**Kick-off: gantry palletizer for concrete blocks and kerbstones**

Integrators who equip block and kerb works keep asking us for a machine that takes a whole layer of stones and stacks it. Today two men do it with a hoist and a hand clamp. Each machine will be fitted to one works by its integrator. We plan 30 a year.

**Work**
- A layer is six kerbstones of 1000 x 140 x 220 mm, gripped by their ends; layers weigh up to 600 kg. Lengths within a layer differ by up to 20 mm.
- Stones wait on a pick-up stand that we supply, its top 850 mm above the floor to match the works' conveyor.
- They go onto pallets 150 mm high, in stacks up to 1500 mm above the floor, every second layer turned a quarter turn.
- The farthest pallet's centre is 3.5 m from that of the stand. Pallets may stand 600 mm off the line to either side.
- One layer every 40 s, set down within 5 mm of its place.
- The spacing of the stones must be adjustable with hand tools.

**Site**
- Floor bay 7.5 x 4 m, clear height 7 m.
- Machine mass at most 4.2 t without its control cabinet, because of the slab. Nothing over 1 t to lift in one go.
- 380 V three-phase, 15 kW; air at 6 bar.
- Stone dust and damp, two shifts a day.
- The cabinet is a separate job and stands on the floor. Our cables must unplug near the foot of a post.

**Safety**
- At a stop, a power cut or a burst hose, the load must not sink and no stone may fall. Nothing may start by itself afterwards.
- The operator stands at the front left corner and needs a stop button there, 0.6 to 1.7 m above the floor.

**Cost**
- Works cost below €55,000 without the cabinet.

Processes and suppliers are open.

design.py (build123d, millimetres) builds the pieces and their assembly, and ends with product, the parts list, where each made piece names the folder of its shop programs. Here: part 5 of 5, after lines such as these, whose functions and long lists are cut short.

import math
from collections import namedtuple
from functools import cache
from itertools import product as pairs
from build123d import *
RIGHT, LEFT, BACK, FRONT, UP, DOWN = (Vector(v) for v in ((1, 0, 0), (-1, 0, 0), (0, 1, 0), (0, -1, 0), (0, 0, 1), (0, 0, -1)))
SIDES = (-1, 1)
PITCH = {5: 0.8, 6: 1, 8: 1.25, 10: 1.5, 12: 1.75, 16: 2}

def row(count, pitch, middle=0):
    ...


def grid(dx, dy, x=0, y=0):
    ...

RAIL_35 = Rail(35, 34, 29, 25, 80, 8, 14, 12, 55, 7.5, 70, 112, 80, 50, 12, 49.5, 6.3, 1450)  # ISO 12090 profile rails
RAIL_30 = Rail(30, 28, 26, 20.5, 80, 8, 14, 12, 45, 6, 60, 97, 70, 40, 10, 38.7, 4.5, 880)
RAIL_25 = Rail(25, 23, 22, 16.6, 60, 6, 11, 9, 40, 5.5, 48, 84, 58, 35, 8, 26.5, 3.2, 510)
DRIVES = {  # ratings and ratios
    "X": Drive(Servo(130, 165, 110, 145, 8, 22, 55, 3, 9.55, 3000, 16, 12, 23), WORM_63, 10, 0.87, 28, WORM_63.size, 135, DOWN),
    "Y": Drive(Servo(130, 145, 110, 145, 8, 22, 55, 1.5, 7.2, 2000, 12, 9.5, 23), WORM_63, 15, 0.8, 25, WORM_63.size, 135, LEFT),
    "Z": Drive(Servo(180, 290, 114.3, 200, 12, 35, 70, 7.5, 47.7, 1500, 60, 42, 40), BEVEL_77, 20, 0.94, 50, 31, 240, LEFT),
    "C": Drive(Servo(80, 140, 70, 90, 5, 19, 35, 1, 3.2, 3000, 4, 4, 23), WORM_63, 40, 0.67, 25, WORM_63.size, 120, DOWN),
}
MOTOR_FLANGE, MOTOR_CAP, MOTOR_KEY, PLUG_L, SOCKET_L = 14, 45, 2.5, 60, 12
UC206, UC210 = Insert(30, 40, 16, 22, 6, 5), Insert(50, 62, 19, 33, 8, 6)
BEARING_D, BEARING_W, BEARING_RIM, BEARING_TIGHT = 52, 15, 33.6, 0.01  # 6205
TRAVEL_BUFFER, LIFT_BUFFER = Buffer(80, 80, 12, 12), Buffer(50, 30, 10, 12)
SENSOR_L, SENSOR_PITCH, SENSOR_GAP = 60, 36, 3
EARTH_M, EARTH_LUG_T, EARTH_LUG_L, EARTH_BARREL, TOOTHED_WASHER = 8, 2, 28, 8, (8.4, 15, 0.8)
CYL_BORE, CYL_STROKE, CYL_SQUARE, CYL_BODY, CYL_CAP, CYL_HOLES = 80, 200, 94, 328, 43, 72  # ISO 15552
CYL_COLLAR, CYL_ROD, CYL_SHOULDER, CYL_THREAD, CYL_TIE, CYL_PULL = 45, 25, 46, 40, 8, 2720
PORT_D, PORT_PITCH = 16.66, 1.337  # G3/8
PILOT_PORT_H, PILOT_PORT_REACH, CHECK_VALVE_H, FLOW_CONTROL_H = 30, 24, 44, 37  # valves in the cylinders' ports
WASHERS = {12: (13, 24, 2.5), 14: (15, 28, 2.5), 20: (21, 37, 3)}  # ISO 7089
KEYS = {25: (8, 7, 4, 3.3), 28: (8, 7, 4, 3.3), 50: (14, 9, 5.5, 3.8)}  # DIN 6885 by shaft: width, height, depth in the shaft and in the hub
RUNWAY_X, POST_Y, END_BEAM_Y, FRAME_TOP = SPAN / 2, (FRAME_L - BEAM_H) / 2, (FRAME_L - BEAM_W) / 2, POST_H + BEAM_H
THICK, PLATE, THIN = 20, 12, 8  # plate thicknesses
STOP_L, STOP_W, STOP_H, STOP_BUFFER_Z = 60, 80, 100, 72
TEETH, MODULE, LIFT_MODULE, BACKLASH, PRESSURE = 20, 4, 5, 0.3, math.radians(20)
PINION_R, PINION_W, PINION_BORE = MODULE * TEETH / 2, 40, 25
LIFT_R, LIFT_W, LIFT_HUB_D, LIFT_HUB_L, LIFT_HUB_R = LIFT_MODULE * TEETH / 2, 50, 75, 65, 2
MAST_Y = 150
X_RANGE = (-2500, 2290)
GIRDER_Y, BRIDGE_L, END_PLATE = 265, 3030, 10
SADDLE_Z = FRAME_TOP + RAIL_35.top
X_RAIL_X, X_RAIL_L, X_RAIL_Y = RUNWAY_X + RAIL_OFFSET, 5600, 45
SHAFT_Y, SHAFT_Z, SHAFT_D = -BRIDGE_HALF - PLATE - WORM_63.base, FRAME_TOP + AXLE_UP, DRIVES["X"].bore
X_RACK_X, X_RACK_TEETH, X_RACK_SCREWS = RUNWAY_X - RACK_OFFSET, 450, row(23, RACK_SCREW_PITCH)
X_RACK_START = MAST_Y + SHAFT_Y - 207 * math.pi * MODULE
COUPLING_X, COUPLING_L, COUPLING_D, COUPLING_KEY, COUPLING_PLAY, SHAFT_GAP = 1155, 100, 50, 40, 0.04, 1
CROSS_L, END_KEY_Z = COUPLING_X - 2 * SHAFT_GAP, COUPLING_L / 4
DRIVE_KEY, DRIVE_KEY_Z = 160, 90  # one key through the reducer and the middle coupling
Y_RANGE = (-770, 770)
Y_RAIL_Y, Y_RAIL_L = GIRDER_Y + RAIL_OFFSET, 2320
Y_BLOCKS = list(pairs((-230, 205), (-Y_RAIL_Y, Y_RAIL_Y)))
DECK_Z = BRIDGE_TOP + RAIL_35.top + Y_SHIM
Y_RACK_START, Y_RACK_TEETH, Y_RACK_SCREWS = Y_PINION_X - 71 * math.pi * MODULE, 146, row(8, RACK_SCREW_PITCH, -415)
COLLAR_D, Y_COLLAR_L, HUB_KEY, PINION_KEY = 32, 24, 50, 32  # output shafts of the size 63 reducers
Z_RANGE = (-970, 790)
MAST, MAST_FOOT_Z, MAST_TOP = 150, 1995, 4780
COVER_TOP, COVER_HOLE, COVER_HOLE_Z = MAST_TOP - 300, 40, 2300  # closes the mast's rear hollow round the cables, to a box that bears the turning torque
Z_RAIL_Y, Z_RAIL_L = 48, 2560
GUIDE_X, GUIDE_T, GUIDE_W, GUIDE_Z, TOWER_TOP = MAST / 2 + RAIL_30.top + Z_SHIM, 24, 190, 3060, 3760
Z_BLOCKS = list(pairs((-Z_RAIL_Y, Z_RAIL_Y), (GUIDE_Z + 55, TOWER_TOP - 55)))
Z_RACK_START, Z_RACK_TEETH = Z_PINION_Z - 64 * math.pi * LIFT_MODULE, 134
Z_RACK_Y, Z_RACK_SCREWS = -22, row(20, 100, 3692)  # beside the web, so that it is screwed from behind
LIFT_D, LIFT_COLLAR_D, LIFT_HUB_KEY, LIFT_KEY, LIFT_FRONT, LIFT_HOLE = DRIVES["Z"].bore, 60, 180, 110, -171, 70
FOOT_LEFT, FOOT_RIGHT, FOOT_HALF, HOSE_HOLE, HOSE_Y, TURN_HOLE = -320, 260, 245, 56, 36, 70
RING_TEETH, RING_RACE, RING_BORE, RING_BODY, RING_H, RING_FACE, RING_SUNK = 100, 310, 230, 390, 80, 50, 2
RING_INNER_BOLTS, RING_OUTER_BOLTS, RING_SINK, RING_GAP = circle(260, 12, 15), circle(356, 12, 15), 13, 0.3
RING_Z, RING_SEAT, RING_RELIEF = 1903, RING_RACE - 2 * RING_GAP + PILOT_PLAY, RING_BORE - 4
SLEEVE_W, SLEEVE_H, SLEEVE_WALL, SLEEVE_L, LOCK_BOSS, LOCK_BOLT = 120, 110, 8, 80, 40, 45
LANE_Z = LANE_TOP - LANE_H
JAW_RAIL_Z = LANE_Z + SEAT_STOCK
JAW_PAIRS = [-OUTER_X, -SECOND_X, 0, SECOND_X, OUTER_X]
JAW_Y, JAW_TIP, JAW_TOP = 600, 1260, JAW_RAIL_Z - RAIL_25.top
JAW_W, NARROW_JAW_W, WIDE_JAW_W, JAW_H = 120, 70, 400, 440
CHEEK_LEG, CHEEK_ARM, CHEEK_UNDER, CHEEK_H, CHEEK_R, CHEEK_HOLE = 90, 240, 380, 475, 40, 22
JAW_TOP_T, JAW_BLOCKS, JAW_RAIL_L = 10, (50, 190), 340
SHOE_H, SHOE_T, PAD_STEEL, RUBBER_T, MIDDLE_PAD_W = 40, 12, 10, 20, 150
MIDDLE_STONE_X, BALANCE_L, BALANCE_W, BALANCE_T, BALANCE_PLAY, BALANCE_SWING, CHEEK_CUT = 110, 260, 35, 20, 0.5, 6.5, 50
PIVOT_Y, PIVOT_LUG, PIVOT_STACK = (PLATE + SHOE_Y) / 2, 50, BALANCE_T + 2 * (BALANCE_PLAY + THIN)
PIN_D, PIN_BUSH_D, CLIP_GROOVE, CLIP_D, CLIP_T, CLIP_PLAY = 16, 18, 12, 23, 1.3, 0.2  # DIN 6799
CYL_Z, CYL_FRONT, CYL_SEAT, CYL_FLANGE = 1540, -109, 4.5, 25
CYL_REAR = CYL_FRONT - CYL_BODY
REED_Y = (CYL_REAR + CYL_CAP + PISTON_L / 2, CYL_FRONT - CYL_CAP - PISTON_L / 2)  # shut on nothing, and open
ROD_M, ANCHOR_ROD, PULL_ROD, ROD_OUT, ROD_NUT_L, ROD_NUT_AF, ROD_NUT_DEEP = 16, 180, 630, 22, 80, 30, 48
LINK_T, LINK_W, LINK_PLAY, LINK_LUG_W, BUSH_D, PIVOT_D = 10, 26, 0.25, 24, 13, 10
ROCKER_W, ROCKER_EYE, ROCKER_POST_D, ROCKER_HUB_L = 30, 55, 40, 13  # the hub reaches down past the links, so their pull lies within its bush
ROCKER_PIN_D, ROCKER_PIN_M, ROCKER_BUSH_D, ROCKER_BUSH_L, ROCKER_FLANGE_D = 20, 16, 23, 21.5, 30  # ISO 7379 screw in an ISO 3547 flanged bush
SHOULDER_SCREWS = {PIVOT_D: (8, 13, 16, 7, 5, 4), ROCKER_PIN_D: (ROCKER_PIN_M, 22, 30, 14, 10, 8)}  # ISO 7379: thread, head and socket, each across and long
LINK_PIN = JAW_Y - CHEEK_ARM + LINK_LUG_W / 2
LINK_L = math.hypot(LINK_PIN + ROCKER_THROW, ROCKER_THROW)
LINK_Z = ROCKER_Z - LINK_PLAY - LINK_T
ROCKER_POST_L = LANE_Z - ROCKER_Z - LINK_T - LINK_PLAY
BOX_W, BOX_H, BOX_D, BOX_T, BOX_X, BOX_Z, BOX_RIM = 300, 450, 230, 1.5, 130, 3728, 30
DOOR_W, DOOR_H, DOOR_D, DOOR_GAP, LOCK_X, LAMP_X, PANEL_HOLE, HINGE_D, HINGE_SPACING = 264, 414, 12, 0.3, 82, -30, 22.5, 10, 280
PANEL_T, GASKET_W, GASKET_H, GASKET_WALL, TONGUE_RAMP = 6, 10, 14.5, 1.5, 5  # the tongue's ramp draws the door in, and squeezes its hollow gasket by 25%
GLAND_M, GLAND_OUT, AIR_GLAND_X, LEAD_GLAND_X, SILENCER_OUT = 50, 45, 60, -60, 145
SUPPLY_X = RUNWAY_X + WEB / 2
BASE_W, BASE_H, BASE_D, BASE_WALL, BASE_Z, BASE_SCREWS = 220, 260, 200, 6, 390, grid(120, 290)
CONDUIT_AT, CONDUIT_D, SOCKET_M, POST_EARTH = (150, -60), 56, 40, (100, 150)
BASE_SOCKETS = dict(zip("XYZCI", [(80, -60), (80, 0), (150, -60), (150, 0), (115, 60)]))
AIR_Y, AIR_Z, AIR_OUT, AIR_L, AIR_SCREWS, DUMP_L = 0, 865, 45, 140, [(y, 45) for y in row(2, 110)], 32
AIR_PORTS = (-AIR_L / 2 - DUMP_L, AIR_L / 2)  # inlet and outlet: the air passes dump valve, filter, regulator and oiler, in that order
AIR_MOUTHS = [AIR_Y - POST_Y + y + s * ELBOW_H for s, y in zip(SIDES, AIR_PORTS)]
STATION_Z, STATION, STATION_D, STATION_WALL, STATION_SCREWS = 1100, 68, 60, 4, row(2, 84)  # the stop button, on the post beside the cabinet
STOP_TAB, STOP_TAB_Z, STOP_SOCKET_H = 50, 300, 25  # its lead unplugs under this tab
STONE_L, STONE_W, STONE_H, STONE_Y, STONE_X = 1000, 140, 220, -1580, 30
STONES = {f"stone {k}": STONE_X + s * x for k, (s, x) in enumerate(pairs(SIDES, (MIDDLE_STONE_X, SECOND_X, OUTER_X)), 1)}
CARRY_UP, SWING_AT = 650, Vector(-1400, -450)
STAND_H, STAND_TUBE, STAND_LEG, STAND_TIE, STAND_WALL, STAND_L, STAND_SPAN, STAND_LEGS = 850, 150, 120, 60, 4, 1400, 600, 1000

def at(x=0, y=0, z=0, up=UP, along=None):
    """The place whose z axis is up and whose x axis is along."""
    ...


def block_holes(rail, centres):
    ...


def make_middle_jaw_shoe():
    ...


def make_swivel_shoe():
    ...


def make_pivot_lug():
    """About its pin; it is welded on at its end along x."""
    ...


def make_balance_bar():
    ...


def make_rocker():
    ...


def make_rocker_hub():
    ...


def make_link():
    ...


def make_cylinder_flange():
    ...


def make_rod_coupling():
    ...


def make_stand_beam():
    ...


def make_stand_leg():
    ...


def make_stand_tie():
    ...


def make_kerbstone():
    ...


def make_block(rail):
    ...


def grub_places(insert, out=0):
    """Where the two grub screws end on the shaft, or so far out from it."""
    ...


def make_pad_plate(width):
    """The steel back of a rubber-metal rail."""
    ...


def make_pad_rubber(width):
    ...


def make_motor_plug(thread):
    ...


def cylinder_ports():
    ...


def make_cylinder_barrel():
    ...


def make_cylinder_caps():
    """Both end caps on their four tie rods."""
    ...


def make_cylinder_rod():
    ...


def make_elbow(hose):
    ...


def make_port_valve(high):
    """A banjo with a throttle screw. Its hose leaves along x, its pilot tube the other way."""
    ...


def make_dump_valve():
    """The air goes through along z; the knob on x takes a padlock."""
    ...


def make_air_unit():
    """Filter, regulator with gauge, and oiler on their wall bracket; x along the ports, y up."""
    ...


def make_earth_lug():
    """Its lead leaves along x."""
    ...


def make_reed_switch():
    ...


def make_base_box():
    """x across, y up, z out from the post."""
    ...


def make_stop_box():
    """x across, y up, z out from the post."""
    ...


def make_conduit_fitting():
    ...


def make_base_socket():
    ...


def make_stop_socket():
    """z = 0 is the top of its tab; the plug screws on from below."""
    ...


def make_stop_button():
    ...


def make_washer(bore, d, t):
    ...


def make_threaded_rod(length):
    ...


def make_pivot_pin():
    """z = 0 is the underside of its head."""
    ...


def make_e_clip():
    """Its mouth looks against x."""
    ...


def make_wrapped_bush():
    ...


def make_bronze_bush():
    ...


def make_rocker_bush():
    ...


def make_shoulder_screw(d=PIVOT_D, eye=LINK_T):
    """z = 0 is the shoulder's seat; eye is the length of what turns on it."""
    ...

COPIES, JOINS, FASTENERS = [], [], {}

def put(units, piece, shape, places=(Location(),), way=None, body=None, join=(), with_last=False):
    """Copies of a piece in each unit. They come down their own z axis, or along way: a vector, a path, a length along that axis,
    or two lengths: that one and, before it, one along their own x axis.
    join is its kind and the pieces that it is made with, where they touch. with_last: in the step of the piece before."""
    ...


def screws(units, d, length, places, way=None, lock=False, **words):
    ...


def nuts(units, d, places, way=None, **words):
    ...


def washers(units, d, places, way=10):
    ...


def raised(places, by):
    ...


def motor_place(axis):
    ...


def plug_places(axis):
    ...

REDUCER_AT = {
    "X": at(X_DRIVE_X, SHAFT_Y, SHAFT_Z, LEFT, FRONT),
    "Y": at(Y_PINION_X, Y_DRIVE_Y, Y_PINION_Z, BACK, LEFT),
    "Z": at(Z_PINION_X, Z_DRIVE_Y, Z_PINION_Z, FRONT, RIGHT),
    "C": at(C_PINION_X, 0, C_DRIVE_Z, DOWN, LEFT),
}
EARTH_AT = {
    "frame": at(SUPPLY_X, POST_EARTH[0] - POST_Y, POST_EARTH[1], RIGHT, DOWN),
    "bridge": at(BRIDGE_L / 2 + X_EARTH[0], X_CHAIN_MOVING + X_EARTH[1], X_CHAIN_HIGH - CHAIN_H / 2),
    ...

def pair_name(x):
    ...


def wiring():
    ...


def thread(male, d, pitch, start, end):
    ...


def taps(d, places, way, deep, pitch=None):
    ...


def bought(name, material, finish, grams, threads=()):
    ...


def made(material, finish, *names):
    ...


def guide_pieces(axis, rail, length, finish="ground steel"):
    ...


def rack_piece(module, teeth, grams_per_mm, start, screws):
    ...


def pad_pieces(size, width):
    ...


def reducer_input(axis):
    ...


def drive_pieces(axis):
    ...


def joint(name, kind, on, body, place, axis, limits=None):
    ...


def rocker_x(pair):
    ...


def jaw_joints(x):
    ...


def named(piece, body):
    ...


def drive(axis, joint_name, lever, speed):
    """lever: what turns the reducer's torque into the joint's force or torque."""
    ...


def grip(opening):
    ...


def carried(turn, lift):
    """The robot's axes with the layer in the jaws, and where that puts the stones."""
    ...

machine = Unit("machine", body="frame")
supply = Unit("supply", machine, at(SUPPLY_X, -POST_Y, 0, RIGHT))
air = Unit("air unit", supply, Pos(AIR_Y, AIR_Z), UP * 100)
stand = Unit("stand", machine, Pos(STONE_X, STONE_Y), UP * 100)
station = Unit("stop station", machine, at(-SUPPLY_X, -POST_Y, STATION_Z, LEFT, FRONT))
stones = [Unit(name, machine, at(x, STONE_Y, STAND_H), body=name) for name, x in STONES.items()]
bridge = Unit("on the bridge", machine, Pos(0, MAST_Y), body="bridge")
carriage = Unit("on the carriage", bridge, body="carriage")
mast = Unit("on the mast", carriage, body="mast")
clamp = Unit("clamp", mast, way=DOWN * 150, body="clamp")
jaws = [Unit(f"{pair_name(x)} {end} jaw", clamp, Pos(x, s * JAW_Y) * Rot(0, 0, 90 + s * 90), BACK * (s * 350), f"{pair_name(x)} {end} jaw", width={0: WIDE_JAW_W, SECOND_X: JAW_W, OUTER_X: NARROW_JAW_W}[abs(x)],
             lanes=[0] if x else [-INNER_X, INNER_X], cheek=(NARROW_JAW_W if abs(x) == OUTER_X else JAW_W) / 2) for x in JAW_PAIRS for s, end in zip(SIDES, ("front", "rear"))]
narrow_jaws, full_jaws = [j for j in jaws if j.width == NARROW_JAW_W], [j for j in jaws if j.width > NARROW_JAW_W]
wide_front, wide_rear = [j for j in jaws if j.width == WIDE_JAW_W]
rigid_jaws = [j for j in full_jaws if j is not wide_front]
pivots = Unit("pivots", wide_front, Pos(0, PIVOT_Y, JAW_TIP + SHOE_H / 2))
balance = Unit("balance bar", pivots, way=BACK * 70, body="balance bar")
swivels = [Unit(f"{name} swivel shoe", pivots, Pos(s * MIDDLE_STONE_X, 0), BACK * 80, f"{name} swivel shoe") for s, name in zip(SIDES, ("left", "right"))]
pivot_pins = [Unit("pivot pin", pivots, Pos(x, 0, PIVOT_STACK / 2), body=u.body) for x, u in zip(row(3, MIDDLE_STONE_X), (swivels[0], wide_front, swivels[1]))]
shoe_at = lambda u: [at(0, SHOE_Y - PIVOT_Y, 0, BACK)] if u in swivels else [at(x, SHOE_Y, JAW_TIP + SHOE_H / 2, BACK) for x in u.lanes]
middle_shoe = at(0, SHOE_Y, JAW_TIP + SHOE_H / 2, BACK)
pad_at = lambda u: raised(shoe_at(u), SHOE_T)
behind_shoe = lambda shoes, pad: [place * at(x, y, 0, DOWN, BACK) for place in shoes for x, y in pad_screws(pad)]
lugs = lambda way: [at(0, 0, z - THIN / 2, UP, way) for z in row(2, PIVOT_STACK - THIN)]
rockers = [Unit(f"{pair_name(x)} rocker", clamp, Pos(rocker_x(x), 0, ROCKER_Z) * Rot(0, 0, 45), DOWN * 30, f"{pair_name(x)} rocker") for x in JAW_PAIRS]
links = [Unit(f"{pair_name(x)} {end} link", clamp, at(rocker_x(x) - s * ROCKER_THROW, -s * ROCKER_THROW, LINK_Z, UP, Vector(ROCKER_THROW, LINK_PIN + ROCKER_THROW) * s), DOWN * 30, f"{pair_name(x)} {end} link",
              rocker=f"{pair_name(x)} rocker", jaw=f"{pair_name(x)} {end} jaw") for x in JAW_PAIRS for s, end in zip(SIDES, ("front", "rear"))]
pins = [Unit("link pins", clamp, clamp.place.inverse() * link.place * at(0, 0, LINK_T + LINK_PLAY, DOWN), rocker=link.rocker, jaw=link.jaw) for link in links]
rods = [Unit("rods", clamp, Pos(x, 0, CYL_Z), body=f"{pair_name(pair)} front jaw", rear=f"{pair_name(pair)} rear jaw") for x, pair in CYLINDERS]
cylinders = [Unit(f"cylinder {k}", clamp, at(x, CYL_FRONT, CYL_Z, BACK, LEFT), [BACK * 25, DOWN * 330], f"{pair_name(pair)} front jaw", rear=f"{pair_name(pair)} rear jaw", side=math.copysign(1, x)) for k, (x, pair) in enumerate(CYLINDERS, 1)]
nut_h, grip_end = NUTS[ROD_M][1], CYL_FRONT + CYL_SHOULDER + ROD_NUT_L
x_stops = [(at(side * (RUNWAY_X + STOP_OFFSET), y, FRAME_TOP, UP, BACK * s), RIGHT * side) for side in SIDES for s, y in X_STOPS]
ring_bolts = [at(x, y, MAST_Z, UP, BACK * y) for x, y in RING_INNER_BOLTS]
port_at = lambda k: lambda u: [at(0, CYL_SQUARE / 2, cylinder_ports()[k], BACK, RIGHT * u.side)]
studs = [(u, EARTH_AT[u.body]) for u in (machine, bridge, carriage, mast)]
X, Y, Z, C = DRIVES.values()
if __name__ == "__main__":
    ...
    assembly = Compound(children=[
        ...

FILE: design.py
        *put(wide_rear, "Middle jaw shoe", make_middle_jaw_shoe(), [middle_shoe], join=("weld", "Jaw cheek")),  # Middle jaw shoe
        *put(pivots, "Pivot lug", make_pivot_lug(), lugs(FRONT), BACK * 30, join=("weld", "Wide jaw plate")),  # Pivot lug
        *put(jaws, "Jaw rail block", make_block(RAIL_25), lambda u: [at(x, y, JAW_RAIL_Z, DOWN, BACK) for x in u.lanes for y in JAW_BLOCKS], UP * 50),  # Jaw rail block
        *screws(jaws, 6, 16, lambda u: [at(x, y, JAW_TOP - JAW_TOP_T, DOWN) for x, y in block_holes(RAIL_25, pairs(u.lanes, JAW_BLOCKS))]),  # Screw M6x16
        *put(balance, "Balance bar", make_balance_bar(), [at(z=-BALANCE_T / 2)]),  # Balance bar
        *put(balance, "Wrapped bush", make_wrapped_bush(), [at(x, 0, -BALANCE_T / 2) for x in row(3, MIDDLE_STONE_X)], join=("press", "Balance bar")),  # Wrapped bush
        *put(swivels, "Swivel shoe", make_swivel_shoe(), shoe_at),  # Swivel shoe
        *put(swivels, "Pivot lug", make_pivot_lug(), lugs(BACK), FRONT * 30, join=("weld", "Swivel shoe")),  # Pivot lug
        *put(narrow_jaws, "Narrow jaw pad plate", make_pad_plate(NARROW_JAW_W), pad_at),  # Narrow jaw pad plate
        *put(narrow_jaws, "Narrow jaw pad", make_pad_rubber(NARROW_JAW_W), pad_at, with_last=True),  # Narrow jaw pad
        *screws(narrow_jaws, 8, 20, lambda u: behind_shoe(shoe_at(u), NARROW_JAW_W), (22, 40), lock=True),  # Screw M8x20 with thread lock
        *put(rigid_jaws + swivels, "Jaw pad plate", make_pad_plate(JAW_W), pad_at),  # Jaw pad plate
        *put(rigid_jaws + swivels, "Jaw pad", make_pad_rubber(JAW_W), pad_at, with_last=True),  # Jaw pad
        *screws(rigid_jaws + swivels, 8, 20, lambda u: behind_shoe(shoe_at(u), JAW_W), (22, 40), lock=True),  # Screw M8x20 with thread lock
        *put(wide_rear, "Middle jaw pad plate", make_pad_plate(MIDDLE_PAD_W), raised([middle_shoe], SHOE_T)),  # Middle jaw pad plate
        *put(wide_rear, "Middle jaw pad", make_pad_rubber(MIDDLE_PAD_W), raised([middle_shoe], SHOE_T), with_last=True),  # Middle jaw pad
        *screws(wide_rear, 8, 20, behind_shoe([middle_shoe], MIDDLE_PAD_W), (22, 40), lock=True),  # Screw M8x20 with thread lock
        *put(pivot_pins, "Pivot pin", make_pivot_pin()),  # Pivot pin
        *put(pivot_pins, "E-clip", make_e_clip(), [at(0, 0, -PIVOT_STACK - CLIP_PLAY - CLIP_T, UP, BACK)], BACK * 25),  # E-clip
        # Rockers and links
        *put(rockers, "Rocker", make_rocker()),  # Rocker
        *put(rockers, "Rocker hub", make_rocker_hub(), [at(up=DOWN)], DOWN * 15, join=("weld", "Rocker")),  # Rocker hub
        *put(rockers, "Rocker bush", make_rocker_bush(), [at(z=-ROCKER_HUB_L)], DOWN * 30, join=("press", "Rocker hub", "Rocker")),  # Rocker bush
        *put(clamp, "Rocker screw", make_shoulder_screw(ROCKER_PIN_D, LINK_T + ROCKER_HUB_L), [at(rocker_x(x), 0, LANE_Z - ROCKER_POST_L, DOWN) for x in JAW_PAIRS]),  # Rocker screw
        *put(links, "Link", make_link()),  # Link
        *put(links, "Bronze bush", make_bronze_bush(), [at(), at(LINK_L)], DOWN * 15, join=("press", "Link")),  # Bronze bush
        *put(pins, "Shoulder screw", make_shoulder_screw(), body=lambda u: u.rocker),  # Shoulder screw
        *put(pins, "Shoulder screw", make_shoulder_screw(), [at(LINK_L)], body=lambda u: u.jaw),  # Shoulder screw
        # Cylinders; each rod coupling is drawn up to the piston rod's shoulder with thread lock
        *nuts(rods, ROD_M, [at(0, PLATE - JAW_Y, 0, BACK)], 100),  # Nut M16
        *put(rods, "Anchor rod", make_threaded_rod(ANCHOR_ROD), [at(0, -JAW_Y - ROD_OUT, 0, FRONT)], ANCHOR_ROD + 5),  # Anchor rod
        *nuts(rods, ROD_M, [at(0, -JAW_Y, 0, FRONT), at(0, CYL_REAR - CYL_FLANGE - nut_h, 0, BACK)], 40),  # Nut M16
        *put(cylinders, "Cylinder barrel", make_cylinder_barrel()),  # Cylinder barrel
        *put(cylinders, "Cylinder caps", make_cylinder_caps(), with_last=True),  # Cylinder caps
        *put(cylinders, "Cylinder rod", make_cylinder_rod(), body=lambda u: u.rear, with_last=True),  # Cylinder rod
        *put(cylinders, "Cylinder flange", make_cylinder_flange(), [at(z=-CYL_BODY)], DOWN * 30),  # Cylinder flange
        *screws(cylinders, 10, 40, [at(x, y, -CYL_BODY - CYL_FLANGE, DOWN) for x, y in grid(CYL_HOLES, CYL_HOLES)]),  # Screw M10x40
        *put(cylinders, "Rod coupling", make_rod_coupling(), [at(z=CYL_SHOULDER)], body=lambda u: u.rear),  # Rod coupling

        *put(cylinders, "Check valve", make_port_valve(CHECK_VALVE_H), port_at(0)),  # Check valve
        *put(cylinders, "Flow control", make_port_valve(FLOW_CONTROL_H), port_at(1)),  # Flow control
        *put(cylinders[3], "Jaw switch", make_reed_switch(), [at(CYL_SQUARE / 2 - 5.5, 0, y - CYL_FRONT) for y in REED_Y], RIGHT * 20, join=("clamp", "Cylinder barrel")),  # Jaw switch
        *nuts(rods, ROD_M, [at(0, JAW_Y - PLATE, 0, FRONT), at(0, grip_end, 0, BACK)], 100, body=lambda u: u.rear),  # Nut M16
        *put(rods, "Pull rod", make_threaded_rod(PULL_ROD), [at(0, JAW_Y + ROD_OUT, 0, BACK)], PULL_ROD + 5, lambda u: u.rear),  # Pull rod
        *nuts(rods, ROD_M, [at(0, JAW_Y, 0, BACK)], 40, body=lambda u: u.rear),  # Nut M16
        *washers(mast, 12, ring_bolts, (150, 240)),  # Washer M12
        *screws(mast, 12, 55, raised(ring_bolts, WASHERS[12][2]), (150, 240)),  # Screw M12x55
        # Earth studs on bare metal, plugs, base box and air unit
        *[copy for u, stud in studs for copy in put(u, "Earth lug", make_earth_lug(), [stud])],  # Earth lug
        *[copy for u, stud in studs for copy in put(u, "Toothed washer", make_washer(*TOOTHED_WASHER), raised([stud], EARTH_LUG_T))],  # Toothed washer
        *[copy for u, stud in studs for copy in screws(u, EARTH_M, 12, raised([stud], EARTH_LUG_T + TOOTHED_WASHER[2]))],  # Screw M8x12 with thread lock
        *put(bridge, "Power plug", make_motor_plug(X.servo.plug), plug_places("X")[:1], 20),  # Power plug
        *put(bridge, "Encoder plug", make_motor_plug(17), plug_places("X")[1:], 20),  # Encoder plug
        *put(carriage, "Power plug", make_motor_plug(Y.servo.plug), plug_places("Y")[:1], 20),  # Power plug
        *put(carriage, "Lift power plug", make_motor_plug(Z.servo.plug), plug_places("Z")[:1], 20),  # Lift power plug
        *put(carriage, "Encoder plug", make_motor_plug(17), [plug_places(axis)[1] for axis in "YZ"], 20),  # Encoder plug
        *put(mast, "Power plug", make_motor_plug(C.servo.plug), plug_places("C")[:1], 20),  # Power plug
        *put(mast, "Encoder plug", make_motor_plug(17), plug_places("C")[1:], 20),  # Encoder plug
        *put(supply, "Base box", make_base_box(), [at(0, BASE_Z)], 100),  # Base box
        *put(machine, "Earth lug", make_earth_lug(), [EARTH_AT["base box"]]),  # Earth lug
        *put(machine, "Toothed washer", make_washer(*TOOTHED_WASHER), raised([EARTH_AT["base box"]], EARTH_LUG_T)),  # Toothed washer
        *screws(supply, 8, 16, [at(y, BASE_Z + z, BASE_WALL + (k == 2) * (EARTH_LUG_T + TOOTHED_WASHER[2])) for k, (y, z) in enumerate(BASE_SCREWS)]),  # Screw M8x16
        *put(supply, "Conduit fitting", make_conduit_fitting(), [at(CONDUIT_AT[1], BASE_Z + BASE_H / 2, CONDUIT_AT[0], BACK)], 20),  # Conduit fitting
        *put(supply, "Base socket", make_base_socket(), [at(y, BASE_Z - BASE_H / 2, x, FRONT) for x, y in BASE_SOCKETS.values()], 20),  # Base socket
        *put(station, "Stop box", make_stop_box()),  # Stop box
        *screws(station, 5, 12, [at(x, 0, STATION_WALL) for x in STATION_SCREWS]),  # Screw M5x12
        *put(station, "Emergency stop button", make_stop_button(), [at(z=STATION_D)]),  # Emergency stop button
        *put(machine, "Stop socket", make_stop_socket(), [at(-SUPPLY_X - STOP_TAB / 2, -POST_Y, STOP_TAB_Z + THIN)]),  # Stop socket
        *put(machine, "Stop plug", make_motor_plug(12), [at(-SUPPLY_X - STOP_TAB / 2, -POST_Y, STOP_TAB_Z, DOWN)]),  # Stop plug
        *put(air, "Air unit", make_air_unit()),  # Air unit
        *put(air, "Dump valve", make_dump_valve(), [at(-AIR_L / 2, 0, AIR_OUT, LEFT)]),  # Dump valve
        *put(air, "Elbow 16", make_elbow(16), [at(x, 0, AIR_OUT, RIGHT * s, FRONT) for s, x in zip(SIDES, AIR_PORTS)]),  # Elbow 16
        *screws(supply, 6, 12, [at(AIR_Y + y, AIR_Z + z, 3) for y, z in AIR_SCREWS]),  # Screw M6x12 with thread lock
        # Pick-up stand with a layer of stones
        *put(stand, "Stand beam", make_stand_beam(), [at(0, y, STAND_H - STAND_TUBE / 2, RIGHT) for y in row(2, STAND_SPAN)], UP * 100),  # Stand beam
        *put(stand, "Stand leg", make_stand_leg(), [at(x, y) for x, y in grid(STAND_LEGS, STAND_SPAN)], DOWN * 30, join=("weld", "Stand beam")),  # Stand leg
        *put(stand, "Stand tie", make_stand_tie(), [at(x, 0, STAND_H - STAND_TUBE - STAND_TIE, BACK) for x in row(2, STAND_LEGS)], LEFT * 120, join=("weld", "Stand leg")),  # Stand tie
        *put(stones, "Kerbstone", make_kerbstone(), way=100),  # Kerbstone
    ])

    STEEL, GREY, RED, BLUE = "mild steel S235", "#c6cbc2 paint", "#b8121f paint", "#1592c4 paint"
    CYLINDER = f"double-acting pneumatic cylinder ISO 15552, bore {CYL_BORE}, stroke {CYL_STROKE}, with magnet, pulls {CYL_PULL} N at 6 bar"
    RING = f"four-point ball slewing ring, raceway {RING_RACE}, {RING_TEETH} outer teeth module {MODULE}, sealed"
    PILLOW, OVAL = "ball bearing unit in a cast foot, P206 with insert UC206, 19.5 kN", "ball bearing unit in a two-bolt flange, FL210 with insert UC210, 35.1 kN"
    HINGE = "lift-off barrel hinge with one leaf, for welding, 10 across and 40 long"
    cap_threads = taps(10, [(x, y, -CYL_BODY) for x, y in grid(CYL_HOLES, CYL_HOLES)], UP, 16) + taps(PORT_D, [(0, CYL_SQUARE / 2, z) for z in cylinder_ports()], FRONT, 10, PORT_PITCH)
    grub_holes = lambda i: [thread(False, i.grub, PITCH[i.grub], a.position, b.position) for a, b in zip(grub_places(i, i.grub_l), grub_places(i))]
    stud = lambda d, pitch, length: [thread(True, d, pitch, (0, 0, 0), (0, 0, -length))]
    barrel = [thread(True, 12, 1, (0, 0, 0), (0, 0, SENSOR_L - 10))]
    PER_MM = 180 / math.pi  # degrees a millimetre, on a radius of one
    GRIPPED = STONE_L - 2 * (JAW_Y - CHEEK_LEG - PAD_STEEL - RUBBER_T)

    product = {
        "name": "Gantry palletizer robot for concrete blocks",
        "yearly": 30,
        "pieces": {
            **made(STEEL, GREY, "Post foot", "Supply post web", "Station post web", "Post web", "Post flange", "Post cap", "Runway lower flange", "Runway web", "Runway upper flange",
                   "Left runway upper flange", "Web rib", "Corner pad", "Long dog", "Long sensor bracket",
                   "Tray arm", "Switch dog", "End beam web", "End beam flange", "Corner tongue", "Corner plate", "End stop", "Girder web", "Girder lower flange", "Front girder flange",
                   "Rear girder flange", "Girder end plate", "Saddle", "Bridge tie", "Reducer plate", "Pillow plate", "Pillow pad", "Buffer plate", "X chain arm", "Sensor bracket", "Stop tab"),
            **made(STEEL, RED, "Carriage deck", "Guide plate", "Guide gusset", "Front tower plate", "Rear tower plate", "Drive bracket", "Drive lug", "Buffer lug", "Y chain arm", "Carriage upright",
                   "Mast rib", "Cap block", "Rack stop", "Mast flange", "Mast foot", "Mast gusset", "Mast lug", "Mast dog", "Mast upright",
                   "Cross beam", "Seat beam", "Cross beam cap", "Lane stop", "Seat bar", "Ring seat", "Lane pad", "Lane gib", "Lane", "Narrow lane", "Lane cap", "Narrow lane cap", "Lane sleeve", "Lock boss", "Rocker post", "Sensor tab",
                   "Narrow jaw plate", "Jaw plate", "Wide jaw plate", "Jaw cheek", "Narrow jaw top", "Jaw top", "Narrow link lug", "Link lug", "Narrow jaw shoe", "Jaw shoe",
                   "Short jaw cheek", "Middle jaw shoe", "Swivel shoe", "Pivot lug", "Balance bar", "Rocker", "Rocker hub", "Link", "Cylinder flange"),
            "Rod coupling": {**made(STEEL, RED, "Rod coupling")["Rod coupling"], "threads": taps(20, [(0, 0)], UP, ROD_NUT_DEEP, 1.5) + taps(ROD_M, [(0, 0, ROD_NUT_L)], DOWN, ROD_NUT_L - ROD_NUT_DEEP)},
            **made("structural steel S355", RED, "Mast web", "Mast rail flange", "Mast rack flange", "Mast cover", "Mast cap"),
            **made("steel DC01", "ground steel", "Deck shim", "Guide shim"),
            **made("steel DC01", "zinc steel", "Corner shim"),
            **made(STEEL, "#3a312d paint", "Stand beam", "Stand leg", "Stand tie"),
            **made(STEEL, "zinc steel", "Box panel", "Lift sleeve", "Pinion spacer", "End washer M10", "End washer M16"),
            **made("galvanised steel DX51D", "zinc steel", "Long tray", "Short tray", "Bridge tray"),
            **made("steel DC01", BLUE, "Box shell", "Box floor", "Box roof", "Box frame"),
            **made("steel DC01", GREY, "Box door"),
            **made("steel C45", GREY, "Sleeve coupling"),
            "Cross shaft": bought(f"keyed shafting {SHAFT_D} h9, keyway DIN 6885 8 x 4 all along, cut to {CROSS_L}", "steel C45", GREY, 4.58 * CROSS_L),
            **made("steel C45", "bright steel", "Stub shaft"),
            **made("alloy steel 42CrMo4", "bright steel", "Output shaft", "Short output shaft", "Lift shaft"),
            **made("case-hardening steel 16MnCr5", "ground steel", "Pinion", "Lift pinion"),
            **made("aluminium 6061-T6", "aluminium", "Turn adapter"),
            **pad_pieces("Narrow jaw", NARROW_JAW_W), **pad_pieces("Jaw", JAW_W), **pad_pieces("Middle jaw", MIDDLE_PAD_W),
            **guide_pieces("X", RAIL_35, X_RAIL_L), **guide_pieces("Y", RAIL_35, Y_RAIL_L, RED), **guide_pieces("Z", RAIL_30, Z_RAIL_L), **guide_pieces("Jaw", RAIL_25, JAW_RAIL_L),
            "X rack": rack_piece(MODULE, X_RACK_TEETH, 11.1, X_RACK_START, X_RACK_SCREWS),
            "Y rack": rack_piece(MODULE, Y_RACK_TEETH, 11.1, Y_RACK_START, Y_RACK_SCREWS),
            "Z rack": {**rack_piece(LIFT_MODULE, Z_RACK_TEETH, 12.7, Z_RACK_START, Z_RACK_SCREWS), "finish": RED},
            **drive_pieces("X"), **drive_pieces("Y"), **drive_pieces("Z"), **drive_pieces("C"),
            "Slewing outer ring": bought(RING, "alloy steel 42CrMo4", RED, 26000),
            "Slewing inner ring": bought(RING, "alloy steel 42CrMo4", RED, 21000, taps(12, [(x, y, RING_H) for x, y in RING_INNER_BOLTS], DOWN, 28)),
            "Pillow block": bought(PILLOW, "cast iron", GREY, 1160),
            "Pillow block ring": bought(PILLOW, "bearing steel 100Cr6", "bright steel", 140, grub_holes(UC206)),
            "Flange bearing": bought(OVAL, "cast iron", RED, 1800),
            "Flange bearing ring": bought(OVAL, "bearing steel 100Cr6", "bright steel", 400, grub_holes(UC210)),
            "Cylinder barrel": bought(CYLINDER, "aluminium", "anodised aluminium", 1450),
            "Cylinder caps": bought(CYLINDER, "aluminium", "black paint", 1900, cap_threads),
            "Cylinder rod": bought(CYLINDER, "chromed steel C45", "chrome", 1520, [thread(True, 20, 1.5, (0, 0, CYL_SHOULDER), (0, 0, CYL_SHOULDER + CYL_THREAD))]),
            "Elbow 16": bought("push-in elbow G3/8, 16 mm tube, swivelling, 10 bar", "pbt and brass", "black plastic", 35, stud(PORT_D, PORT_PITCH, 8)),
            "Check valve": bought("pilot-operated check valve with flow control and manual bleed, banjo G3/8, 12 mm tube, pilot 4 mm, 10 bar", "pbt and brass", "black plastic", 70, stud(PORT_D, PORT_PITCH, 8)),
            "Flow control": bought("one-way flow control, meter-out, banjo G3/8, 12 mm tube, with a 4 mm take-off, 10 bar", "pbt and brass", "black plastic", 55, stud(PORT_D, PORT_PITCH, 8)),
            "Dump valve": bought("hand shut-off and dump valve 3/2, lockable, G3/8, 10 bar", "aluminium", "#8d8a7c paint", 190, stud(PORT_D, PORT_PITCH, 8) + taps(PORT_D, [(0, 0, DUMP_L)], DOWN, 10, PORT_PITCH)),
            "Air unit": bought("air filter, regulator with gauge and oiler, G3/8, 10 bar", "aluminium", "#8d8a7c paint", 1100, [t for s in SIDES for t in taps(PORT_D, [(s * AIR_L / 2, 0, AIR_OUT)], LEFT * s, 10, PORT_PITCH)]),
            "Clamp valve": bought("solenoid valve 5/3, centre open to exhaust, two coils 24 V 5 W, with ported exhaust and pressure switch", "aluminium", "anodised aluminium", 1100),
            "Silencer": bought("flat sintered exhaust silencer, bulkhead M22, push-in 16", "brass", "nickel", 70, stud(22, 1.5, 12)),
            "Remote io": bought("remote I/O module 24 V, 16 inputs, 8 outputs 0.5 A, field bus", "PC-ABS V0", "light grey plastic", 350),
            "Terminal strip": bought("terminal strip, 13 ways, 2.5 mm2, with two fuse terminals 2 A", "PA6 V0", "grey plastic", 180),
            "Lubricator": bought("electric grease pump 24 V 10 W, 0.3 l, four outlets", "aluminium", "anodised aluminium", 1500),
            "Chain end": bought("drag chain end connector, 45 x 100, bend radius 175 to 200", "PA6-GF30", "black plastic", 140),
            "Proximity switch": bought("inductive proximity switch M12, 4 mm, 24 V PNP, home, slow-down and overtravel", "nickel-plated brass", "nickel", 30, barrel),
            "Layer sensor": bought("photoelectric sensor M12, diffuse, range adjustable to 800 mm, 24 V PNP", "nickel-plated brass", "nickel", 30, barrel),
            "Jaw switch": bought("reed switch for cylinder slot, 24 V, with clamping clip", "PA6", "black plastic", 8),
            "Power plug": bought("servo power plug M23, keyed, 8 poles, 630 V 30 A", "zinc", "black paint", 130, taps(23, [(0, 0)], UP, SOCKET_L, 1)),
            "Lift power plug": bought("servo power plug M40, keyed, 8 poles, 630 V 70 A", "zinc", "black paint", 380, taps(Z.servo.plug, [(0, 0)], UP, SOCKET_L, 1)),
            "Earth lug": bought("crimp ring terminal M8, 10 to 16 mm2", "copper", "tin", 7),
            "Sensor nut": bought("thin panel nut M12x1, hexagon 17, 4 thick", "brass", "nickel", 4.5, taps(12, [(0, 0)], UP, 4, 1)),
            **{name: bought(f"rubber grommet for a {hole} mm hole, {panel} mm panel", "rubber CR", "black rubber", grams)
               for name, hole, panel, grams in (("Grommet", HOSE_HOLE, THICK, 25), ("Cover grommet", COVER_HOLE, THIN, 10))},
            "Toothed washer": bought("toothed lock washer DIN 6797 A 8.4", "spring steel", "zinc steel", 0.6),
            "Door gasket": bought(f"self-adhesive hollow EPDM foam profile {GASKET_W} x {GASKET_H}, closing force 50 N a metre", "foam", "black rubber", 22),
            "Encoder plug": bought("encoder plug M17, keyed, 12 poles", "zinc", "black paint", 60, taps(17, [(0, 0)], UP, SOCKET_L, 1)),
            "Base box": bought("terminal enclosure 260 x 220 x 200, IP65, with tapped entries", "aluminium", GREY, 4800,
                               taps(63, [(CONDUIT_AT[1], BASE_H / 2, CONDUIT_AT[0])], FRONT, BASE_WALL, 1.5) + taps(SOCKET_M, [(y, -BASE_H / 2, x) for x, y in BASE_SOCKETS.values()], BACK, BASE_WALL, 1.5)),
            "Stop box": bought("push-button enclosure 68 x 68, IP65, with lugs and cable gland", "PC", "yellow plastic", 110, taps(22, [(0, 0, STATION_D)], DOWN, STATION_WALL, 1.5)),
            "Stop socket": bought("panel socket M12, 4 poles, 4 A, IP67, mounting thread M16 x 1.5, for 6 mm cable", "nickel-plated brass", "nickel", 35,
                                  stud(16, 1.5, THIN) + [thread(True, 12, 1, (0, 0, -THIN), (0, 0, -THIN - SOCKET_L))]),
            "Stop plug": bought("cable plug M12, 4 poles, 4 A, IP67, for 6 mm cable", "nickel-plated brass", "nickel", 30, taps(12, [(0, 0)], UP, SOCKET_L, 1)),
            "Conduit fitting": bought("conduit fitting M63 for corrugated conduit 56", "PA6", "black plastic", 110, stud(63, 1.5, 12)),
            "Base socket": bought("hybrid connector socket M40, keyed, 630 V 70 A with signal contacts", "zinc", "nickel", 220, stud(SOCKET_M, 1.5, 14)),
            "Emergency stop button": bought("mushroom emergency stop switch M22, latching, two break contacts, 24 V 3 A", "PA6", "red plastic", 60, stud(22, 1.5, 12)),
            "Cable gland": bought(f"cable gland M{GLAND_M} with multi-hole insert", "PA6", "black plastic", 75, stud(GLAND_M, 1.5, 12)),
            "Gland nut": bought(f"gland lock nut M{GLAND_M} x 1.5", "PA6", "black plastic", 5, taps(GLAND_M, [(0, 0)], UP, 5, 1.5)),
            "Panel nut": bought("panel nut M22 x 1.5", "brass", "nickel", 10, taps(22, [(0, 0)], UP, 5, 1.5)),
            "Pilot lamp": bought("pilot lamp 22 mm, LED 24 V", "PC", "dark red plastic", 25, stud(22, 1.5, 12)),
            "Door lock": bought("quarter-turn cabinet lock with wing handle", "zinc", "black paint", 150, stud(22, 1.5, 12) + taps(6, [(0, 0, -DOOR_D - DOOR_GAP - BOX_T)], UP, 12)),
            "Lock tongue": bought(f"ramped tongue 45 for quarter-turn locks, {TONGUE_RAMP} lead-in", "steel", "zinc steel", 45),
            "Hinge pin half": bought(HINGE, STEEL, GREY, 14),
            "Hinge door half": bought(HINGE, STEEL, GREY, 9),
            "Travel buffer": bought("cellular buffer 80 x 80, stud M12, 400 J in 60 mm at 16 kN", "polyurethane rubber", "#b8121f rubber", 330, stud(TRAVEL_BUFFER.stud, PITCH[12], TRAVEL_BUFFER.stud_l)),
            "Lift buffer": bought("solid buffer 50 x 30, stud M10, 90 Shore A, 45 kN", "polyurethane rubber", "black rubber", 110, stud(LIFT_BUFFER.stud, PITCH[10], LIFT_BUFFER.stud_l)),
            **{f"Key {w}x{h}x{n}": bought(f"parallel key DIN6885 A {w} x {h} x {n}, steel C45", "steel C45", "bright steel", 0.0075 * w * h * n)
               for d, n in ((PINION_BORE, PINION_KEY), (PINION_BORE, HUB_KEY), (SHAFT_D, COUPLING_KEY), (SHAFT_D, DRIVE_KEY), (LIFT_D, LIFT_KEY), (LIFT_D, LIFT_HUB_KEY)) for w, h, *_ in [KEYS[d]]},
            "Bearing inner ring": {"bought": "BEARING 6205"},
            "Bearing outer ring": {"bought": "BEARING 6205"},
            "Pivot pin": bought(f"headed pin {PIN_D} f7 with a groove for an E-clip, hardened and ground", "steel C45", "zinc steel", 72),
            "E-clip": {"bought": f"DIN6799 {CLIP_GROOVE}"},
            "Wrapped bush": bought(f"wrapped composite bush {PIN_D} x {PIN_BUSH_D} x {BALANCE_T}", "mild steel strip with sintered bronze and PTFE lining", "tin-plated steel", 8),
            "Shoulder screw": bought("shoulder screw 10 x 12, M8, ISO 7379, 12.9, with thread lock", "alloy steel 12.9", "blackened steel", 20, stud(8, 1.25, 13)),
            "Rocker screw": bought("shoulder screw 20 x 25, M16, ISO 7379, 12.9, with thread lock", "alloy steel 12.9", "blackened steel", 160, stud(ROCKER_PIN_M, PITCH[ROCKER_PIN_M], SHOULDER_SCREWS[ROCKER_PIN_D][1])),
            "Rocker bush": bought(f"wrapped composite bush {ROCKER_PIN_D} x {ROCKER_BUSH_D} x {ROCKER_BUSH_L} with flange {ROCKER_FLANGE_D}", "mild steel strip with sintered bronze and PTFE lining", "tin-plated steel", 20),
            "Bronze bush": bought("plain bearing with collar DIN 1850 V, 10 x 13 x 10", "sintered bronze SINT-A50, oil-soaked", "bronze, brass-coloured", 5),
            "Anchor rod": {"bought": f"ROD M{ROD_M}x{ANCHOR_ROD}", "finish": RED},
            "Pull rod": {"bought": f"ROD M{ROD_M}x{PULL_ROD}", "finish": RED},
            **FASTENERS,
            "Nut M16": {"bought": "ISO4032 M16", "finish": RED},
            f"Bolt M16x{LOCK_BOLT}": {"bought": f"ISO4017 M16x{LOCK_BOLT}", "finish": RED},
            "Kerbstone": {**bought(f"kerbstone {STONE_L} x {STONE_W} x {STONE_H}", "granite", "#8f9194 matt stone", 83000), "prop": True},
        },
        "bodies": {body: [c.name for c in COPIES if c.body == body] for body in dict.fromkeys(c.body for c in COPIES)},
        "joins": JOINS,
        "joints": [
            joint("X travel", "slide", "frame", "bridge", (X_RAIL_X, GIRDER_Y, SADDLE_Z), BACK, X_RANGE),
            joint("Y travel", "slide", "bridge", "carriage", (*Y_BLOCKS[0], DECK_Z), RIGHT, Y_RANGE),
            joint("Z lift", "slide", "carriage", "mast", (GUIDE_X, *Z_BLOCKS[0]), UP, Z_RANGE),
            joint("C turn", "hinge", "mast", "clamp", (0, 0, RING_Z + RING_H / 2), UP, (-180, 180)),
            joint("cross shaft", "hinge", "bridge", "cross shaft", REDUCER_AT["X"].position, RIGHT),
            joint("Y shaft", "hinge", "carriage", "Y shaft", REDUCER_AT["Y"].position, BACK),
            joint("Z shaft", "hinge", "carriage", "Z shaft", REDUCER_AT["Z"].position, BACK),
            joint("C shaft", "hinge", "mast", "C shaft", REDUCER_AT["C"].position, UP),
            *[joint(f"{axis} rotor", "hinge", on, f"{axis} rotor", motor_place(axis).position, way) for axis, on, way in (("X", "bridge", UP), ("Y", "carriage", UP), ("Z", "carriage", UP), ("C", "mast", BACK))],
            *[j for x in JAW_PAIRS for j in jaw_joints(x)],
            *[{**joint(u.name, "hinge", on.body, u.body, (x, PIVOT_Y - JAW_Y, JAW_TIP + SHOE_H / 2), UP, (-BALANCE_SWING, BALANCE_SWING)), "holds_by": "load"}
              for u, on, x in zip((balance, *swivels), (wide_front, balance, balance), (0, -MIDDLE_STONE_X, MIDDLE_STONE_X))],
            *[{"name": stone, "type": "turn-slide", "on": "frame", "moves": stone, "at": [*SWING_AT], "axis": [*UP], "range": {"slide": [0, CARRY_UP], "turn": [0, 180]},
               "after": {f"{stone}.slide": CARRY_UP, "Z lift": Z_RANGE[1]}, "loose": True} for stone in STONES],
        ],
        "loops": [{"between": [f"{pair_name(x)} {end} link", f"{pair_name(x)} {end} jaw"], "at": [rocker_x(x), MAST_Y + s * LINK_PIN, LINK_Z + LINK_T / 2], "axis": [0, 0, 1]} for x in JAW_PAIRS for s, end in zip(SIDES, ("front", "rear"))],
        "couples": [
            {"follows": "cross shaft", "drive": "X travel", "ratio": -PER_MM / PINION_R, "between": [named("Pinion", "cross shaft"), "X rack-1"]},
            {"follows": "Y shaft", "drive": "Y travel", "ratio": PER_MM / PINION_R, "between": [named("Pinion", "Y shaft"), "Y rack-1"]},
            {"follows": "Z shaft", "drive": "Z lift", "ratio": -PER_MM / LIFT_R, "between": ["Lift pinion-1", "Z rack-1"]},
            {"follows": "C shaft", "drive": "C turn", "ratio": -RING_TEETH / TEETH, "between": [named("Pinion", "C shaft"), "Slewing outer ring-1"]},
            *[{"follows": f"{axis} rotor", "drive": shaft, "ratio": DRIVES[axis].ratio, "between": [f"{reducer_input(axis)}-1", f"{axis} reducer wheel-1"], "unit": True}
              for axis, shaft in zip(DRIVES, ("cross shaft", "Y shaft", "Z shaft", "C shaft"))],
        ],
        "drives": [
            drive("X", "X travel", 1000 / PINION_R, 800),
            drive("Y", "Y travel", 1000 / PINION_R, 500),
            drive("Z", "Z lift", 1000 / LIFT_R, 390),
            drive("C", "C turn", RING_TEETH / TEETH, 60),
            *[{"joint": f"{pair_name(x)} grip", "by": [named("Cylinder barrel", f"{pair_name(x)} front jaw"), named("Cylinder rod", f"{pair_name(x)} rear jaw")],
               "rated": CYL_PULL * (1 if x else 2), "peak": CYL_PULL * (1 if x else 2), "speed": 200} for x in JAW_PAIRS],
        ],
        "tools": [{"on": "Ring seat-1", "at": [0, MAST_Y, JAW_TIP + SHOE_H / 2], "payload_kg": 600}],
        # Rails, all from the floor cabinet, which is left out and has the isolator and a breaker for each, through the five sockets of the base box:
        #   380 V three-phase from four servo drives, 15 kW in all; 24 V 10 A for brakes, valve, pump and switches. Air at 6 bar comes through the air unit.
        #   X servo 6.5 A (13 A peak), 4 x 2.5 mm2; Y servo 4 A (8 A), 4 x 1.5; Z servo 17 A (34 A), 4 x 6; C servo 2.5 A (5 A), 4 x 1.
        #   Each power cable has an earth core, and a pair for its brake, 24 V 1.5 A at most, switched by its drive's brake relay; each encoder has a cable to its drive.
        #   The frame's earth lead is 16 mm2, those of bridge, carriage and mast 10 mm2.
        #   Of each three switches the outer two are home switches, and the middle one is the overtravel switch of both ends. Those of X go to the PLC,
        #   and while an outer one is on its dog, the drive holds the bridge to 150 mm/s toward that end. The outer ones of Z hold the mast
        #   to 100 mm/s in the same way; at its overtravel switch the drive stops it, and keeps its torque on until the brake has shut.
        #   One cable takes 24 V and the field bus to the valve box's terminals. Behind their 2 A fuses the remote I/O reads the Y and Z switches,
        #   both jaw switches, the layer sensor and the pressure switch, and works the clamp valve, the lamp and the grease pump.
        #   The stop button's two contacts, the stop buttons of cabinet and pendant, and the gates of the site's fence go to the safety relay:
        #   it takes the torque off all drives, the brakes fall in, and the clamp valve's coils, which have a core of their own in the 24 V cable, go dead.
        #   One coil shuts the jaws and the other opens them. With neither, the valve vents both hoses: open jaws stay open, and no jaw starts by itself.
        #   The check valve in each cylinder's port keeps its stone gripped then, or when a hose bursts, until opening air or its bleed button frees it.
        #   The flow controls set the jaws' speed, and the dump valve at the inlet locks the air off for service.
        "cables": wiring(),
        "order": machine.steps,
        "show": [
            {"move": {**carried(0, 0), "Z lift": 0, **grip(CYL_STROKE)}, "seconds": 1.4},
            {"move": carried(0, 0), "seconds": 0.6},
            {"move": {**carried(0, 0), **grip(GRIPPED)}, "seconds": 0.5},
            {"move": carried(0, CARRY_UP), "seconds": 0.9},
            *[{"move": carried(turn, CARRY_UP), "seconds": 0.15, "steady": True} for turn in range(6, 91, 6)],
            {"move": carried(90, 0), "seconds": 0.9},
        ],
        "tolerances": {"Turn adapter": {"features": [{"at": [0, 0, BEARING_W / 2 - THICK], "d": BEARING_D - BEARING_TIGHT, "size": "JS7"}]}},
        "mounted": [c.name for c in COPIES if c.piece in ("Post foot", "Stand leg")],
        "stands": False,
        "spec": {
            "grams": 3700000, "volts": 380, "watts": 15000,
            # From the air unit's inlet to its outlet; beyond it the air runs in hoses and bought units
            "flows": [{"of": "air", "bar": 6, "bore": 8, **{mouth: [SUPPLY_X + AIR_OUT, y, AIR_Z - 20] for mouth, y in zip(("in", "out"), AIR_MOUTHS)}}],
            # The buffers' rated forces, which their stops must bear
            "loads": [{"on": "End stop-1", "newtons": 16000, "way": [*FRONT], "at": [*(x_stops[0][0] * Pos(0, 0, STOP_BUFFER_Z)).position]},
                      {"on": "Mast cap-1", "newtons": 45000, "way": [*UP], "at": [GUIDE_X + GUIDE_T / 2, MAST_Y, MAST_TOP]}],
        },
    }
